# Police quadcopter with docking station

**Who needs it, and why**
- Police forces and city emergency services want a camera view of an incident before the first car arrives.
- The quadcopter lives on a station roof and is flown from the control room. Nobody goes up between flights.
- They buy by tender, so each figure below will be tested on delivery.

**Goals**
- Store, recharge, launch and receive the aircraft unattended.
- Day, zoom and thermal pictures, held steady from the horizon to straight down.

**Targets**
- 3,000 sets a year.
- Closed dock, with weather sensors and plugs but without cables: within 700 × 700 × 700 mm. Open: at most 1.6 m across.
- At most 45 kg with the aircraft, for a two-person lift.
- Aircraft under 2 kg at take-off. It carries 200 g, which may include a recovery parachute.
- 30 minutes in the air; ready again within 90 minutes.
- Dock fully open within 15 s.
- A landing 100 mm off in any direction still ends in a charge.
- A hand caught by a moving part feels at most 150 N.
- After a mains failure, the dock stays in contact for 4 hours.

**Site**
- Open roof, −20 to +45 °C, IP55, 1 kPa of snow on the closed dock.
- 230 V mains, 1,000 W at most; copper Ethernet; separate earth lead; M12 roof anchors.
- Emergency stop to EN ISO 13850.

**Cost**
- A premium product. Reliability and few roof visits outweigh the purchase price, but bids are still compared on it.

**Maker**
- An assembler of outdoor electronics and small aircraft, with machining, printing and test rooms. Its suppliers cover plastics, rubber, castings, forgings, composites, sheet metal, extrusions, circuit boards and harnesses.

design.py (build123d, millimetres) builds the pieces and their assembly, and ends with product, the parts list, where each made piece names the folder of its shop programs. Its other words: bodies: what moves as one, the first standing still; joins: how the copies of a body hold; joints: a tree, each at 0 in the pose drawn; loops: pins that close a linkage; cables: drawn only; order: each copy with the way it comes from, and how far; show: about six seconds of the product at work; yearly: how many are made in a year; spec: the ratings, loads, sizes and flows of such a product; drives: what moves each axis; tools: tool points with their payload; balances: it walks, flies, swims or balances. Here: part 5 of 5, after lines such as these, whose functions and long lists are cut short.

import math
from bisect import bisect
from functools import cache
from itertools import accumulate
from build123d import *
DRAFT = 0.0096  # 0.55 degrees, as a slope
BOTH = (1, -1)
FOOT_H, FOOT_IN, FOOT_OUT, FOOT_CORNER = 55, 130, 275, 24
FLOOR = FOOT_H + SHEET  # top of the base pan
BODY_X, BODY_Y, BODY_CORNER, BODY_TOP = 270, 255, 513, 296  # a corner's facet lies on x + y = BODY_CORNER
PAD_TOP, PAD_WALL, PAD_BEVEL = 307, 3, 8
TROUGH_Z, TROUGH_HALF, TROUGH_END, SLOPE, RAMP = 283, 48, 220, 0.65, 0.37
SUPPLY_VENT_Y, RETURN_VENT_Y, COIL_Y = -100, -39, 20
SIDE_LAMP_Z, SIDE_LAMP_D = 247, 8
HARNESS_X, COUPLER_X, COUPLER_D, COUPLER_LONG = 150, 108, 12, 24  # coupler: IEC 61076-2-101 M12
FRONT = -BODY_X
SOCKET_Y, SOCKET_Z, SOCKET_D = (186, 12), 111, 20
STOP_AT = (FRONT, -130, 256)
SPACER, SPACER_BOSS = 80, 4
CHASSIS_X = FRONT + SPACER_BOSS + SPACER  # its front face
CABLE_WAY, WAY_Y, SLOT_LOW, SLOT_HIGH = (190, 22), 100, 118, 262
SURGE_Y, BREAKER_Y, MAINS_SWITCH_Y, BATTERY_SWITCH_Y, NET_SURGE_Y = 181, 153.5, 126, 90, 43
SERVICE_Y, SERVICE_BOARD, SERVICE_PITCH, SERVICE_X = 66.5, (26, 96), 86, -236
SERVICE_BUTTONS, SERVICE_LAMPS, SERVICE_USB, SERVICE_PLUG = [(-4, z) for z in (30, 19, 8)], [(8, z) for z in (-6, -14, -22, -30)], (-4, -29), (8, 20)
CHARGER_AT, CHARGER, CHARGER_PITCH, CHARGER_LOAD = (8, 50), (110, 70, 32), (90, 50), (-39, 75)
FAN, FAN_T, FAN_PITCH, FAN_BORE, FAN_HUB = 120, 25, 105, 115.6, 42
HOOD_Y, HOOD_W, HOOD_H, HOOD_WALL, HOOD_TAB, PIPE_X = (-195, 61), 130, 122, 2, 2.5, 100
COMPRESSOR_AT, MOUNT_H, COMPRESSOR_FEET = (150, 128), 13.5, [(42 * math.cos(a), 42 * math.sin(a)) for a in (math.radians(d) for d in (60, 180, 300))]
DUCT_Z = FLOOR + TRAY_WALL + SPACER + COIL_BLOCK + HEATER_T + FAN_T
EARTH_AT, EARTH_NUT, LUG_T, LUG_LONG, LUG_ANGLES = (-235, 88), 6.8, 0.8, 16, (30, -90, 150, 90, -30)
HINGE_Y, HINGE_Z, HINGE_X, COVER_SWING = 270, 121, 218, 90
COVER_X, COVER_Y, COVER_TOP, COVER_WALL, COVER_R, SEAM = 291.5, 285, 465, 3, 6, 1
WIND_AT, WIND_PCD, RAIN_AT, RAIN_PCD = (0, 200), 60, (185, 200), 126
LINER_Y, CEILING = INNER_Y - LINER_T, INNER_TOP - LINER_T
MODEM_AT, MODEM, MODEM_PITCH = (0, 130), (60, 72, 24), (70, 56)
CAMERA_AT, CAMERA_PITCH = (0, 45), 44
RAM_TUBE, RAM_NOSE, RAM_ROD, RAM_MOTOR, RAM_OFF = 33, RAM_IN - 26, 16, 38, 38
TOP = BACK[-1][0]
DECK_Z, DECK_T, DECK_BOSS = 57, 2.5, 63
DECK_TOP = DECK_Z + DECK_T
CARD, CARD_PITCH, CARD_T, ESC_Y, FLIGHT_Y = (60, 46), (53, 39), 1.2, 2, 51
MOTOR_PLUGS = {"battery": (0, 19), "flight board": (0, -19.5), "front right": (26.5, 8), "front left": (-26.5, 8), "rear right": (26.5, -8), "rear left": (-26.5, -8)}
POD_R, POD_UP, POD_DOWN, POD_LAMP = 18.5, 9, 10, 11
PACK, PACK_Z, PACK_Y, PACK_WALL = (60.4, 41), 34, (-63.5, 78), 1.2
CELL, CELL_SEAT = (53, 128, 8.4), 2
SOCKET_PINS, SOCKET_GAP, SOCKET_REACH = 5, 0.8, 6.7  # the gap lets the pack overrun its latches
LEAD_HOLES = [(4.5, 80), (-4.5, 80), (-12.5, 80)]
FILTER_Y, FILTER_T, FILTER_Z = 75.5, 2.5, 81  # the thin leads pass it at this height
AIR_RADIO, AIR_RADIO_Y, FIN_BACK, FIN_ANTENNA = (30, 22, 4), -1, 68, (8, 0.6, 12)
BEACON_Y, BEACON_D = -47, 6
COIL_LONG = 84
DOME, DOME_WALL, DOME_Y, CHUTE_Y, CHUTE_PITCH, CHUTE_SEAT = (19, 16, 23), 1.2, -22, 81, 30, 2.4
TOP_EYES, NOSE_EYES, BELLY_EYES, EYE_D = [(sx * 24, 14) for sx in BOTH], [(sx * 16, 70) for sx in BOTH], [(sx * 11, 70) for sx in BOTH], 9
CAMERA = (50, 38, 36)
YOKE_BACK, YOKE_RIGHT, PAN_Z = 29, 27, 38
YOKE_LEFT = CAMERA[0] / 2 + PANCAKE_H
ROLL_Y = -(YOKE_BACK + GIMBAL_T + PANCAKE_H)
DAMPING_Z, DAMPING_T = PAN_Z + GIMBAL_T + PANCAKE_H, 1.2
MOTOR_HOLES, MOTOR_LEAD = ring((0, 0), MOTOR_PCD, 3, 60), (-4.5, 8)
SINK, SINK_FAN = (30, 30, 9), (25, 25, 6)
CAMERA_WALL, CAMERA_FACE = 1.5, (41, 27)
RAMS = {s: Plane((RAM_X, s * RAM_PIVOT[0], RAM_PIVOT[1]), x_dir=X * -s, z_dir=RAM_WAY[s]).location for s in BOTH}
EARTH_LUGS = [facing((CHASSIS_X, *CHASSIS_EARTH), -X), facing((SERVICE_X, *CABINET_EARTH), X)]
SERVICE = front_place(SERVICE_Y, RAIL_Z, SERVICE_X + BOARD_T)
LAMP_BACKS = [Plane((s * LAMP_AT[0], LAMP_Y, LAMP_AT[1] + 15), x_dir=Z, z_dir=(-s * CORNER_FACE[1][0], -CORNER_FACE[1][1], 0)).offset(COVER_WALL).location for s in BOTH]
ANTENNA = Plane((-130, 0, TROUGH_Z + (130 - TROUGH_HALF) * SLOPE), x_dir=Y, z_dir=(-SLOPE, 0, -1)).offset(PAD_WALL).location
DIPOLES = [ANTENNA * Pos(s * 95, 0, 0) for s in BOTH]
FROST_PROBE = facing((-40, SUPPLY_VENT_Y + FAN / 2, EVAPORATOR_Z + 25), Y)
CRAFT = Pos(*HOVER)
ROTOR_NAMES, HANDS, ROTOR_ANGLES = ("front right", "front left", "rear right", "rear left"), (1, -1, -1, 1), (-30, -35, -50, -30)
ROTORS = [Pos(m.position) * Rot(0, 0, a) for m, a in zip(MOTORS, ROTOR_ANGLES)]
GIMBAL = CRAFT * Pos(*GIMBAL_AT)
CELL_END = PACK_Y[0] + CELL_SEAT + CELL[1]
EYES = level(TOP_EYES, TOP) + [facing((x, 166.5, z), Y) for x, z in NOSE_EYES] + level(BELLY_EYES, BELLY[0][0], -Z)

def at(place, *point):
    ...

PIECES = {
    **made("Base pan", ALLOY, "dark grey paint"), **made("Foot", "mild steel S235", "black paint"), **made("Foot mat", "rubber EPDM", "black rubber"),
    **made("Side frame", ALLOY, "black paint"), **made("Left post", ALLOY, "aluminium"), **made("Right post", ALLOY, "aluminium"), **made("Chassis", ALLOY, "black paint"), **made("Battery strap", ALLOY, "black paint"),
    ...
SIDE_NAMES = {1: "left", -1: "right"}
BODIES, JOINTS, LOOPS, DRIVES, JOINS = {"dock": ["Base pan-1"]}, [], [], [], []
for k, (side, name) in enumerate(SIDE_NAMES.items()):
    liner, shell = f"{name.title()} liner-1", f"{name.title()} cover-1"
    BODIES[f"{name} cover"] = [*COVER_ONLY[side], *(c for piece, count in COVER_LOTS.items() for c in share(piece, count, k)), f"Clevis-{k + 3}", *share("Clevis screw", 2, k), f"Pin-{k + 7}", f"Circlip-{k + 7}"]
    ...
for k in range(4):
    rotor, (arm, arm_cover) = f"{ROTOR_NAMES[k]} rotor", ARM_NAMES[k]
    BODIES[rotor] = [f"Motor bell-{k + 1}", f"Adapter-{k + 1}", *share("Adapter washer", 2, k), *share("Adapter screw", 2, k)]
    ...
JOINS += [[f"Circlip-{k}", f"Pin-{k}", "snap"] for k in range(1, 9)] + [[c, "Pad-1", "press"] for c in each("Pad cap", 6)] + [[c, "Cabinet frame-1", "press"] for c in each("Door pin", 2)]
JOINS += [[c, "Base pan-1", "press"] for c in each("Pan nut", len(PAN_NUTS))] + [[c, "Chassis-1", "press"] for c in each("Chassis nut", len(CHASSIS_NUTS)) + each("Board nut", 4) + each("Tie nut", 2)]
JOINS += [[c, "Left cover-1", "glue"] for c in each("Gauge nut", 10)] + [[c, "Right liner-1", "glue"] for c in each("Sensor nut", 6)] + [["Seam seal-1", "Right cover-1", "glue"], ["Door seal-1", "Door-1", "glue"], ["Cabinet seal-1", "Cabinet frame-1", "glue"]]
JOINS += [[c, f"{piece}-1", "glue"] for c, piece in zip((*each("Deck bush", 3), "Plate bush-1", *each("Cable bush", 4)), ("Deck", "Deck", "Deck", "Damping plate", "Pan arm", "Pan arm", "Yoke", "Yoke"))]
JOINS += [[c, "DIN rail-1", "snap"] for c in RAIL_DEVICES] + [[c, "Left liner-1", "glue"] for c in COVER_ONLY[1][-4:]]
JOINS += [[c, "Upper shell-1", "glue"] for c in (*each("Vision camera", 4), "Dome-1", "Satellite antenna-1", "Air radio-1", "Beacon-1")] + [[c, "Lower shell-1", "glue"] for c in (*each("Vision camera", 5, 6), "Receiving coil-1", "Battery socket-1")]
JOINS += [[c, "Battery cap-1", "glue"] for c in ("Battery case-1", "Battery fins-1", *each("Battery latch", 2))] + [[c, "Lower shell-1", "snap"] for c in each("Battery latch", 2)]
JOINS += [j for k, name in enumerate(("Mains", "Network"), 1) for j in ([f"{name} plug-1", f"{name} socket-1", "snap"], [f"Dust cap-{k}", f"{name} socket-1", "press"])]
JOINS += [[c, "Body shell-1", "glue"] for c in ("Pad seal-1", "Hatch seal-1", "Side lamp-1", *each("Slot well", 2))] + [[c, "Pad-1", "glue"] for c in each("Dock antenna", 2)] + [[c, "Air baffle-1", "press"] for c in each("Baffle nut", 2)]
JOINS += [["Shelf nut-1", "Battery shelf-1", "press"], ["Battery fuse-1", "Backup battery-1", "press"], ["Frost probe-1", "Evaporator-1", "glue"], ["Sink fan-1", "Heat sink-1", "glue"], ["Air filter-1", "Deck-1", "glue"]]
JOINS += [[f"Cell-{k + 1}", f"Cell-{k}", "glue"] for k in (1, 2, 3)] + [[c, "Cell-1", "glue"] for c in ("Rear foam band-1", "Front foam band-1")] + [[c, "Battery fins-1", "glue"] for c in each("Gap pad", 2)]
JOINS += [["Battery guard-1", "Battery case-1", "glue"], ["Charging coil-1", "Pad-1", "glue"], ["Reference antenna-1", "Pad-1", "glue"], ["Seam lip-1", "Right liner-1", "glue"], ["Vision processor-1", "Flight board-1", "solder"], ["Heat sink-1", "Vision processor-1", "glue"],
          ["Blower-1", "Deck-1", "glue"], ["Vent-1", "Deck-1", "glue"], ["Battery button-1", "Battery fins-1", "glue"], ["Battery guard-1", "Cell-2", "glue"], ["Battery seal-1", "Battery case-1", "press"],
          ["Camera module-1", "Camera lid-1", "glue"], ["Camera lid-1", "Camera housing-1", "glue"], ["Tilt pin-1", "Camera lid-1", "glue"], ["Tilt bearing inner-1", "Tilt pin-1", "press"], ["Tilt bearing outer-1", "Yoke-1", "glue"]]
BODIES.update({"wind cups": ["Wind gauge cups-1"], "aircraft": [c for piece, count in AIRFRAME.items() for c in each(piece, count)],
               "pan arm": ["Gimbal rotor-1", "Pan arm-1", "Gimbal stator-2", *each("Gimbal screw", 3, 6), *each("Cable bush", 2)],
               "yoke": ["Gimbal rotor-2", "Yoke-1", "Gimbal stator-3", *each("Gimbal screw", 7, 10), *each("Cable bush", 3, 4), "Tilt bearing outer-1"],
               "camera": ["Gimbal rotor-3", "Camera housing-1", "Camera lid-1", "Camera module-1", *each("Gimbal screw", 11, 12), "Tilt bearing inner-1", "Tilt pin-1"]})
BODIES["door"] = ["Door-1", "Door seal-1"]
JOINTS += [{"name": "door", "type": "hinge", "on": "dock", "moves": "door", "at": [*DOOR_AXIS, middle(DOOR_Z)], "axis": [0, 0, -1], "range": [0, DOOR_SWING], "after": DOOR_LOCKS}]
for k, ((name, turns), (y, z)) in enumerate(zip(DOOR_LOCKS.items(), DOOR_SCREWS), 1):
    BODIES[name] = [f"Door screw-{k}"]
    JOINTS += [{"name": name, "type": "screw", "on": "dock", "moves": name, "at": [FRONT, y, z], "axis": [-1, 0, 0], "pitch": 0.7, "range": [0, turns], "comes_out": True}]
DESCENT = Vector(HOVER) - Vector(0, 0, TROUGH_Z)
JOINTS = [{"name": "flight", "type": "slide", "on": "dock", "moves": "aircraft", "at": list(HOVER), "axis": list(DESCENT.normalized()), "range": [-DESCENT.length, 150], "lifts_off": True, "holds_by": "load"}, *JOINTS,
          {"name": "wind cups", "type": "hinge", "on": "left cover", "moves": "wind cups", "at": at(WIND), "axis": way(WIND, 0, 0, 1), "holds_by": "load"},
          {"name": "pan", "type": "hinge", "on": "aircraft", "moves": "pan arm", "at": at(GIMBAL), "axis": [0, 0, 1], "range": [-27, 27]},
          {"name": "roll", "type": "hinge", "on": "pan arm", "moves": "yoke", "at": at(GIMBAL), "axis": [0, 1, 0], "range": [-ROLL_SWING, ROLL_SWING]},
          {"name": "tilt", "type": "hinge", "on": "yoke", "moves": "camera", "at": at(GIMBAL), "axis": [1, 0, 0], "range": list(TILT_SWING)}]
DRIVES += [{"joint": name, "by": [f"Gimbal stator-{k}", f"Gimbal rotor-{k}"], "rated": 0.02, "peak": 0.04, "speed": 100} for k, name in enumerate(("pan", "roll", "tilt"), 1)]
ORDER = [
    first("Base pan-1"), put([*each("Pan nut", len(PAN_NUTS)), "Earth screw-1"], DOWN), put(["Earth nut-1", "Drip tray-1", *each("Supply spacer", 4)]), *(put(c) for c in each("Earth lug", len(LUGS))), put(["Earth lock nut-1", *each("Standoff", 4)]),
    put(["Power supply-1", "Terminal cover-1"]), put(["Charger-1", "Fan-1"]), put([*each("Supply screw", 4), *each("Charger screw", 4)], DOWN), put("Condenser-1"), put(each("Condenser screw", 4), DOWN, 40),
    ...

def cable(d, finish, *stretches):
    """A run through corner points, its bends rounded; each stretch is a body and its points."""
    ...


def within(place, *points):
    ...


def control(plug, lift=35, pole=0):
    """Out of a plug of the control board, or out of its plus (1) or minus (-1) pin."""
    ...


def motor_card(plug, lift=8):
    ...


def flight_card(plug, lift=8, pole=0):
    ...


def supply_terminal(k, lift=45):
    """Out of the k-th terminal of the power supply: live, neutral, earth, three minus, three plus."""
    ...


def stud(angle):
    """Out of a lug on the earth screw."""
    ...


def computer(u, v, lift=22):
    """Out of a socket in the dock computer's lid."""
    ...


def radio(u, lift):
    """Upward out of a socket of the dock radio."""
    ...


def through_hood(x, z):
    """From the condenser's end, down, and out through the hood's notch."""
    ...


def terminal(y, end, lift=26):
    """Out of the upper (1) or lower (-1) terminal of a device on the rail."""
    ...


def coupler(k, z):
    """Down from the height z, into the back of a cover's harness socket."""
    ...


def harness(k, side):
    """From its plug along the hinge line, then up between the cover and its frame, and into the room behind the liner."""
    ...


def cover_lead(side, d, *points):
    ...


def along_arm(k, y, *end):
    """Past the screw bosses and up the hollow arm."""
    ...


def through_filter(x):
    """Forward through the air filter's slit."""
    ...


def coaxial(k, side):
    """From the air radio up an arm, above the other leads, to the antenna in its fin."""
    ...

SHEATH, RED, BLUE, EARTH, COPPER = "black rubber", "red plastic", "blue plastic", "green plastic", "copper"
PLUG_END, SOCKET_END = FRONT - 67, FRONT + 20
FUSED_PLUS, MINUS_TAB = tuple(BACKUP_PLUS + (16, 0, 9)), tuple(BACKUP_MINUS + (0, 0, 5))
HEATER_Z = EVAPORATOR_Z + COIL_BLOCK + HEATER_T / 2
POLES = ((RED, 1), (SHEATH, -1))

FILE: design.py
GIMBAL_WAY = [("aircraft", flight_card("gimbal")[0], *through_filter(0), *within(GIMBAL, (0, 0, DAMPING_Z + 6), (0, 0, DAMPING_Z - 1))),
              ("pan arm", *within(GIMBAL, (0, 0, PAN_Z - 2.4), (0, -14, PAN_Z - 2.4), (14, -34, PAN_Z - 7), (14, ROLL_Y - 5, 26), (0, ROLL_Y - 6, 10), (0, ROLL_Y - 6, 0), (0, ROLL_Y + 1, 0))),
              ("yoke", *within(GIMBAL, (0, 1.5 - YOKE_BACK, 0), (-20, 1.2 - YOKE_BACK, 6), (3 - YOKE_LEFT, -22, 14), (-YOKE_LEFT - 6, -10, 13), (-YOKE_LEFT - 6, 0, 0), (1 - YOKE_LEFT, 0, 0))),
              ("camera", at(GIMBAL, -CAMERA_FACE[0] / 2, 0, 0))]

# Rails
#   230 V 10 A: mains plug and socket -> two-pole mains switch with 30 mA trip -> power supply; ahead of the switch, breaker -> surge protector. Earth: socket -> stud -> supply, chassis, cabinet frame and roof.
#   24 V 25 A: power supply -> compressor (10.5 A) or heater (8.3 A), never both; charger (9 A); control board (fused 7 A, by a diode, so that the backup battery cannot feed back).
#   12 V 12 Ah: charger -> 15 A fuse on the plus tab -> backup battery; the charger's load output, which cuts off at 10.5 V -> battery switch -> control board, by a diode. That board makes 5 V 2 A and 3.3 V;
#     gauges and lamps (fused 1 A) and the dock computer (fused 3 A) take its rail as it is.
#   14.8 V 32 A peak: four cells -> guard -> socket -> motor board -> flight board, which has three converters: 3.3 V 2 A for flight controller and sensors alone (0.7 A),
#     5 V 3 A for vision processor, camera, fans and lamps (2.6 A), and 5 V 3 A for the gimbal motors (1.5 A, 3 A peak). The air radio takes the battery's rail.
#   16.8 V 10 A: pad coil -> receiving coil, whose CC/CV stage reads the cells' voltages and temperature from the guard -> socket.
# Loads and inputs
#   Actuators, 1.4 A at most, with Hall counters: two H-bridges with current sensing on the control board, "left actuator" and "right actuator".
#   The stop button's closed contacts feed both bridges, "stop"; the board senses them and, over computer and radio, bars take-off and landing.
#   Fans, side lamp and the heater's switch: a transistor each, plugs of their names. Compressor and charger: RS-485, "compressor" and "charger". Buttons and lamps: "service".
#   Climate: a temperature and humidity sensor on the control board, in the return air; the evaporator's "frost probe"; the flight battery's temperature, by radio.
#   Wind and rain gauges, status lamps: supply, 5 V and RS-485 in the harnesses "left cover" and "right cover", each with a plug at its hinge.
#   Dock computer: supply and a serial line, "computer". It takes Ethernet (socket -> protector), the reference antenna, and by USB the dock radio, the modem, both cover cameras and the service sockets.
#   Radio link: dock radio -> two dipoles under the pad; four antennas in the arms' fins -> air radio -> "radio" (commands to the flight controller, video from the vision processor).
#   Rotor motors, 8 A peak, sensorless: four three-phase drivers on the motor board, three wires in each arm. Arm lamps and beacon: "lamps". Blower and sink fan: "blower".
#   Gimbal motors, their encoders and the camera: three drivers on the flight board, "gimbal", through the hollow shafts. Vision cameras, antenna with compass, parachute, battery gauge: plugs of their names.
CABLES = [
    cable(9, SHEATH, ("dock", (PLUG_END, SOCKET_Y[0], SOCKET_Z), (PLUG_END - 45, SOCKET_Y[0], SOCKET_Z - 8), (PLUG_END - 5, SOCKET_Y[0] - 20, 18), (-285, 100, 5), (-215, 100, 14))),
    cable(7, SHEATH, ("dock", (PLUG_END, SOCKET_Y[1], SOCKET_Z), (PLUG_END - 40, SOCKET_Y[1], SOCKET_Z - 10), (PLUG_END - 15, SOCKET_Y[1], 8), (-255, 45, 4), (-250, 95, 10), (-215, 100, 22))),
    cable(4, EARTH, ("dock", (*EARTH_AT, FOOT_H - 5), (*EARTH_AT, 25), (-240, 100, 20), (-215, 100, 20))),
    cable(32, "light grey plastic", ("dock", (-215, 100, 17), (-40, 100, 17), (-40, 315, 17), (-243, 336, 17), (-448, 409, 17), (-667, 484, 17))),  # conduit along the roof
    cable(7, SHEATH, ("dock", (SOCKET_END, SOCKET_Y[0], SOCKET_Z), (CHASSIS_X - 27, SOCKET_Y[0], SOCKET_Z), (CHASSIS_X - 27, MAINS_SWITCH_Y, SOCKET_Z), terminal(MAINS_SWITCH_Y, -1)[0])),
    cable(3, RED, ("dock", *terminal(MAINS_SWITCH_Y + 14, -1, 14), *terminal(BREAKER_Y + 3, -1, 14)[::-1])),
    cable(3, RED, ("dock", *terminal(BREAKER_Y, 1, 14), *terminal(SURGE_Y - 9, 1, 14)[::-1])),
    cable(3, BLUE, ("dock", *terminal(MAINS_SWITCH_Y + 8, -1, 24), *terminal(SURGE_Y - 9, -1, 24)[::-1])),
    *(cable(3, EARTH, ("dock", *stud(angle), at(p, 0, 0, 16), at(p, 0, 0, 2))) for angle, p in zip((30, -90), EARTH_LUGS)),
    cable(3, EARTH, ("dock", (SOCKET_END, SOCKET_Y[0], SOCKET_Z - 6), (EARTH_AT[0], SOCKET_Y[0], SOCKET_Z - 6), (SOCKET_END, EARTH_AT[1] + 40, SOCKET_Z - 25), *stud(150)[::-1])),
    cable(3, EARTH, ("dock", *terminal(SURGE_Y + 9, -1, 70), *stud(90)[::-1])),
    cable(3, EARTH, ("dock", *stud(-30), (EARTH_AT[0] + 20, EARTH_AT[1], SLOT_LOW), (-120, EARTH_AT[1], SLOT_LOW), *supply_terminal(2, 19)[::-1])),
    cable(6, SHEATH, ("dock", *terminal(MAINS_SWITCH_Y - 9, 1), (-85, MAINS_SWITCH_Y - 9, SLOT_HIGH), *supply_terminal(0.5)[::-1])),
    *(cable(3, colour, ("dock", *supply_terminal(6.5 + 1.5 * s, 54), *control("supply", 25, s)[::-1])) for colour, s in POLES),
    *(cable(3.5, colour, ("dock", *supply_terminal(5.5 + 1.5 * s, 30), (-30 - 3 * s, 40, 129), (-30 - 3 * s, 40, FLOOR + CHARGER[2]))) for colour, s in POLES),
    *(cable(3.5, colour, ("dock", *supply_terminal(4.5 + 1.5 * s, 42 + 3 * s), (90, 100, 141 + 3 * s), (COMPRESSOR_AT[0] - 27, COMPRESSOR_AT[1] - 15, 141 + 3 * s))) for colour, s in POLES),
    *(cable(3, colour, ("dock", (-30 + 3 * s, 75, FLOOR + CHARGER[2]), (-30 + 3 * s, 75, 250 + 5 * s), (*end[:2], 250 + 5 * s), end)) for (colour, s), end in zip(POLES, (FUSED_PLUS, MINUS_TAB))),
    cable(3, RED, ("dock", (*CHARGER_LOAD, FLOOR + CHARGER[2]), (*CHARGER_LOAD, SLOT_HIGH), (-110, BATTERY_SWITCH_Y, SLOT_HIGH), *terminal(BATTERY_SWITCH_Y, 1)[::-1])),
    cable(3, RED, ("dock", *terminal(BATTERY_SWITCH_Y, -1, 36), (-145, BATTERY_SWITCH_Y, SLOT_LOW), *control("backup", 28, 1)[::-1])),
    cable(3, SHEATH, ("dock", MINUS_TAB, (*MINUS_TAB[:2], 240), (-100, 110, 240), *control("backup", 60, -1)[::-1])),
    cable(4, SHEATH, ("dock", (FRONT + 47, *STOP_AT[1:]), (-125, *STOP_AT[1:]), (-125, 30, 175), *control("stop", 48)[::-1])),
    cable(5, "grey plastic", ("dock", (SOCKET_END, SOCKET_Y[1], SOCKET_Z), (CHASSIS_X - 27, SOCKET_Y[1], SOCKET_Z), *terminal(NET_SURGE_Y, -1, 34)[::-1])),
    cable(5, "grey plastic", ("dock", *terminal(NET_SURGE_Y, 1), (-140, NET_SURGE_Y, SLOT_HIGH), *computer(14, 36, 28)[::-1])),
    cable(4, SHEATH, ("dock", *control("computer", 45), *computer(14, 12)[::-1])),
    cable(4, SHEATH, ("dock", *computer(-14, -12), (-131, -49, 215), *radio(12, 55)[::-1])),
    *(cable(2, SHEATH, ("dock", *radio(-7 + 5 * s, 130), *within(p, (0, 0, 35), (0, 0, 1)))) for s, p in zip(BOTH, DIPOLES)),
    *(cable(3.5, SHEATH, ("dock", *computer(14 * side, -36, 49), *coupler(k, 154))) for k, side in enumerate(BOTH)),
    cable(3, SHEATH, ("dock", *within(SERVICE, (*SERVICE_PLUG, 0), (*SERVICE_PLUG, -20)), (SERVICE_X + 22, SERVICE_Y - 5, SLOT_HIGH), (-125, SERVICE_Y - 5, SLOT_HIGH), *computer(0, 24, 36)[::-1])),
    *(cable(3, colour, ("dock", *supply_terminal(6.5 + 1.5 * s, 36), (-90, SUPPLY_VENT_Y + 4 * s, HEATER_Z), (-FAN / 2, SUPPLY_VENT_Y + 4 * s, HEATER_Z))) for colour, s in POLES),
    cable(2.5, SHEATH, ("dock", *control("heater", 75), (-85, SUPPLY_VENT_Y + 20, HEATER_Z), (-FAN / 2, SUPPLY_VENT_Y + 20, HEATER_Z))),
    cable(2.5, SHEATH, ("dock", *control("frost probe", 70), *within(FROST_PROBE, (0, 0, 30), (0, 0, 4)))),
    cable(2.5, SHEATH, ("dock", *control("side lamp", 80), (-70, 100, SIDE_LAMP_Z - 12), (0, 200, SIDE_LAMP_Z), (0, BODY_Y - 14, SIDE_LAMP_Z))),
    cable(3, SHEATH, ("dock", *within(SERVICE, (*SERVICE_PLUG, 0), (*SERVICE_PLUG, -20)), (SERVICE_X + 22, SERVICE_Y, SLOT_HIGH), (-150, SERVICE_Y + 10, SLOT_HIGH), *control("service", 23)[::-1])),
    cable(5, SHEATH, ("dock", *control("left actuator", 70), (-60, 100, 200), (130, 70, 215)), ("left actuator", *within(RAMS[1], (60, -RAM_OFF, 70), (RAM_MOTOR / 2, -RAM_OFF, 70)))),
    cable(5, SHEATH, ("dock", *control("right actuator", 80), (-40, 30, 215), (85, -15, 225)), ("right actuator", *within(RAMS[-1], (-60, -RAM_OFF, 70), (-RAM_MOTOR / 2, -RAM_OFF, 70)))),
    cable(2.5, SHEATH, ("dock", *control("outer fan", 60), (-60, 95, 110), (PIPE_X - 8, HOOD_Y[1] + 24, 110), *through_hood(PIPE_X - 8, FLOOR + 18)[::-1])),
    cable(2.5, SHEATH, ("dock", *control("inner fan", 70), (-40, -10, DUCT_Z - 12), (-40, SUPPLY_VENT_Y + FAN / 2, DUCT_Z - 12))),
    cable(3, SHEATH, ("dock", *computer(-14, 36), *within(ANTENNA, (0, 0, 55), (0, 0, 20)))),
    cable(3, SHEATH, ("dock", *control("charger", 75), (-90, 90, 130), (0, 75, 130), (0, 75, FLOOR + CHARGER[2]))),
    cable(3, SHEATH, ("dock", *control("compressor", 55), (-90, 85, 195), (90, 85, 190), (100, COMPRESSOR_AT[1], 130), (COMPRESSOR_AT[0] - 31, COMPRESSOR_AT[1], 130))),
    cable(5, COPPER, ("dock", (25, 45, FLOOR + CHARGER[2]), (25, COIL_Y, 150), (25, COIL_Y, TROUGH_Z - PAD_WALL - 6))),
    cable(6, COPPER, ("dock", (*COMPRESSOR_AT, 168), (*COMPRESSOR_AT, 195), (PIPE_X + 6, HOOD_Y[1] + 24, 195), *through_hood(PIPE_X + 6, 116)[::-1])),  # hot gas
    cable(2.5, COPPER, ("dock", *through_hood(PIPE_X - 2, 95), (PIPE_X - 2, HOOD_Y[1] + 24, 102), (40, HOOD_Y[1] + 24, 102), (40, -125, 102), (40, -125, FLOOR + SPACER))),  # capillary
    cable(8, COPPER, ("dock", (40, SUPPLY_VENT_Y + FAN / 2, 165), (40, 85, 165), (100, 110, 215), (COMPRESSOR_AT[0], COMPRESSOR_AT[1] + 42, 215), (COMPRESSOR_AT[0], COMPRESSOR_AT[1] + 42, 160))),  # suction
    *(cable(5, SHEATH, ("dock", *control(f"{name} cover", 68), *coupler(k, 228))) for k, name in enumerate(SIDE_NAMES.values())),
    *(cable(5, SHEATH, *harness(k, side)) for k, side in enumerate(BOTH)),
    *(cover_lead(side, 2, (side * HARNESS_X, 250, 430), (side * HARNESS_X, 267.5, 430), (s * 215, 267.5, 400), at(p, 0, 0, 14), at(p, 0, 0, 2)) for side in BOTH for s, p in zip(BOTH, LAMP_BACKS)),
    *(cover_lead(1, 3, (HARNESS_X, 225, 446), (x - 2, y, 446), (x - 2, y, COVER_TOP - y * DRAFT)) for x, y in (WIND_AT, RAIN_AT)),
    *(cover_lead(-1, 3, (-HARNESS_X, 225, 446), (x, 225, 446), (x, 190, 457), (x, y, 457), (x, y, CEILING)) for x, y in (MODEM_AT, CAMERA_AT)),
    *(cable(2.4, colour, ("aircraft", *within(CRAFT, (-5 * s, 80, 39.4), (-5 * s, 80, 61.4), (-5 * s, 72, 61.4), (-1.3 * s, 62, 61.4), (-1.3 * s, ESC_Y + 28, 61.4), (-3 * s, ESC_Y + MOTOR_PLUGS["battery"][1], DECK_BOSS)))) for colour, s in POLES),
    *(cable(2.4, colour, ("aircraft", *within(CRAFT, (-2 * s, COIL_Y + COIL_LONG / 2, 9), (-2 * s, PACK_Y[1] + SOCKET_GAP, 9)))) for colour, s in POLES),
    cable(1.2, SHEATH, ("aircraft", *within(CRAFT, (-4.5, COIL_Y + COIL_LONG / 2, 9), (-4.5, PACK_Y[1] + SOCKET_GAP, 9)))),
    cable(1.2, SHEATH, ("aircraft", flight_card("battery")[0], at(CRAFT, -15, 69, 78), *through_filter(-4), *within(CRAFT, (*LEAD_HOLES[2], 74), (*LEAD_HOLES[2], 50), (-10, 81, 45), (-10, 81, 39.4)))),
    cable(2, SHEATH, ("aircraft", *motor_card("flight board", 10), *flight_card("motor board", 10)[::-1])),
    *(cable(3.2, SHEATH, ("aircraft", *motor_card(name, 10), *within(CRAFT, *[(s * 21, 62, 73)] * (k < 2)), *along_arm(k, -5.3 * s, (-15, 2, -POD_UP), (*MOTOR_LEAD, -POD_UP), (*MOTOR_LEAD, 0)))) for k, (name, s) in enumerate(zip(ROTOR_NAMES, BOTH * 2))),
    *(cable(0.7, colour, ("aircraft", *flight_card("lamps", 17 + pole, pole), *([at(CRAFT, 20, 68, 80 + pole), *through_filter(s * 3 + pole / 2)] if k < 2 else [at(CRAFT, s * 8, -18, 80 + pole)]),
                          *along_arm(k, 5.3 * s + 1.5 * pole, (POD_LAMP, pole, -POD_UP), (POD_LAMP, pole, -POD_UP - POD_DOWN + 4))))
      for k, s in enumerate(BOTH * 2) for colour, pole in POLES),
    *(cable(1, SHEATH, ("aircraft", *flight_card("upper cameras", 16), at(CRAFT, -22, 30, 79), *within(CRAFT * p, (0, 0, -11), (0, 0, -5)))) for p in EYES[:2]),
    *(cable(1, SHEATH, ("aircraft", *flight_card("upper cameras", 16), at(CRAFT, -18, 68, 80), *through_filter(-1), *within(CRAFT, (0, 100, 80), (0, 156, 82.5)), *within(CRAFT * p, (0, 0, -10), (0, 0, -5)))) for p in EYES[2:4]),
    *(cable(1, SHEATH, ("aircraft", *flight_card("lower cameras", 16), at(CRAFT, 18, 68, 80), *through_filter(s * 2), *within(CRAFT, (s * 3.4, 80, 71), (s * 3.4, 80, 46), (s * 16, 81, 44), (s * 16, 81, 12), (x + s * 2, y + 3, 11)))) for s, (x, y) in zip(BOTH, BELLY_EYES)),
    cable(1.2, SHEATH, ("aircraft", *flight_card("antenna", 15), *within(CRAFT, (0, DOME_Y, 78), (0, DOME_Y, TOP)))),
    cable(1.2, SHEATH, ("aircraft", flight_card("parachute")[0], at(CRAFT, 16, 69, 78), through_filter(1)[0], *within(CRAFT, (1, CHUTE_Y, FILTER_Z), (1, CHUTE_Y, TOP)))),
    cable(1.2, SHEATH, ("aircraft", *flight_card("blower", 13), *within(CRAFT, (-8, -36, 76), (-8, -36, DECK_TOP + 7)))),
    cable(1.6, SHEATH, ("aircraft", *flight_card("radio", 21.5), at(CRAFT, 10, AIR_RADIO_Y + AIR_RADIO[1] / 2, 84.5))),
    cable(1.2, SHEATH, ("aircraft", *flight_card("blower", 17), *within(CRAFT, (-8, 32, 80), (-8, FLIGHT_Y - SINK_FAN[1] / 2, 80)))),
    cable(1.2, SHEATH, ("aircraft", *flight_card("lamps", 15), *within(CRAFT, (6, -20, 78), (0, BEACON_Y, 78), (0, BEACON_Y, TOP - 4)))),
    *(cable(0.8, SHEATH, ("aircraft", *coaxial(k, s))) for k, s in enumerate(BOTH * 2)),
    *(cable(0.8, SHEATH, *GIMBAL_WAY[:k]) for k in range(1, 5)),  # to each motor in turn, and on to the camera
    *(cable(1.5, colour, ("aircraft", *within(CRAFT, (s * 23, CELL_END, z), (s * 23, CELL_END + 6, z), (s * 18, CELL_END + 6, z)))) for s, colour in zip(BOTH, (RED, SHEATH)) for z in (PACK_Z + (k - 1.5) * CELL[2] for k in range(4))),
    cable(0.8, SHEATH, ("aircraft", *within(CRAFT, (0, PACK_Y[0] - 3, PACK_Z), (0, PACK_Y[0] + 1, PACK_Z), (0, PACK_Y[0] + 1, PACK_Z + 17.8), (0, CELL_END + 5, PACK_Z + 17.4), (0, CELL_END + 5, PACK_Z + 14))))]

LEANING = [(50, 50, 20, 0), (60, 60, -4, 25), (74, 74, -64, 85), (82, COVER_SWING, -70, 95)]  # left and right cover, the leaning blade's lead on pointing straight out, its fold


def spun(turns):
    return {f"{name} rotor": hand * 360 * turns for name, hand in zip(ROTOR_NAMES, HANDS)}


def tucked(turns, lead, fold):
    """Blade a of each rotor is folded back, and points lead degrees past straight out."""
    move = {}
    for name, hand, rotor, start in zip(ROTOR_NAMES, HANDS, ROTORS, ROTOR_ANGLES):
        move |= {f"{name} rotor": hand * (360 * turns + lead + fold + 180 * (rotor.position.X < 0)) - start, f"{name} blade a": -fold}
    return move


def covers(left, right):
    return {"left cover": left, "right cover": right}


SHOW = [{"move": {**spun(3), "pan": 25, "roll": 20, "tilt": -90, "wind cups": 240}, "seconds": 1.2, "steady": True},
        {"move": {**spun(6), "flight": -DESCENT.length, "pan": 0, "roll": 0, "tilt": 0, "wind cups": 600}, "seconds": 1.5},
        *({"move": {**covers(left, right), **tucked(7, lead, fold)}, "seconds": 0.3 if k else 0.9, "steady": True} for k, (left, right, lead, fold) in enumerate(LEANING)),
        {"move": {"left cover": COVER_SWING}, "seconds": 0.4}, {"move": {"left cover": LEANING[-1][0]}, "seconds": 0.3}, {"move": covers(0, 0), "seconds": 1.2},
        {"move": tucked(8, 0, 0), "seconds": 0.4}, {"move": {**spun(12), "flight": 0, "wind cups": 1080}, "seconds": 1.3}]

product = {
    "name": "Drone dock with camera quadcopter", "yearly": 3000, "pieces": PIECES, "bodies": BODIES, "joins": JOINS, "joints": JOINTS, "loops": LOOPS, "drives": DRIVES,
    "tools": [{"on": "Camera module-1", "at": at(GIMBAL, 0, CAMERA[1] / 2, 0), "payload_kg": 0},
              {"on": "Upper shell-1", "at": at(CRAFT, 0, CHUTE_Y, TOP), "payload_kg": 0.2}],
    "balances": True,  # the aircraft only: the dock stands on its feet and is anchored through them
    "cables": CABLES, "order": ORDER, "show": SHOW,
    # Door, cabinet, hatch, pad and seam have foam seals, the rod slots wells with shutters; hems, cheeks and hinge bases only overlap, and what gets in runs out at the weep holes
    "spec": {"grams": 34000 + 1410 + 135, "volts": 230, "watts": 1000, "ip": 55, "hot": {"Heater-1": 80}},
}
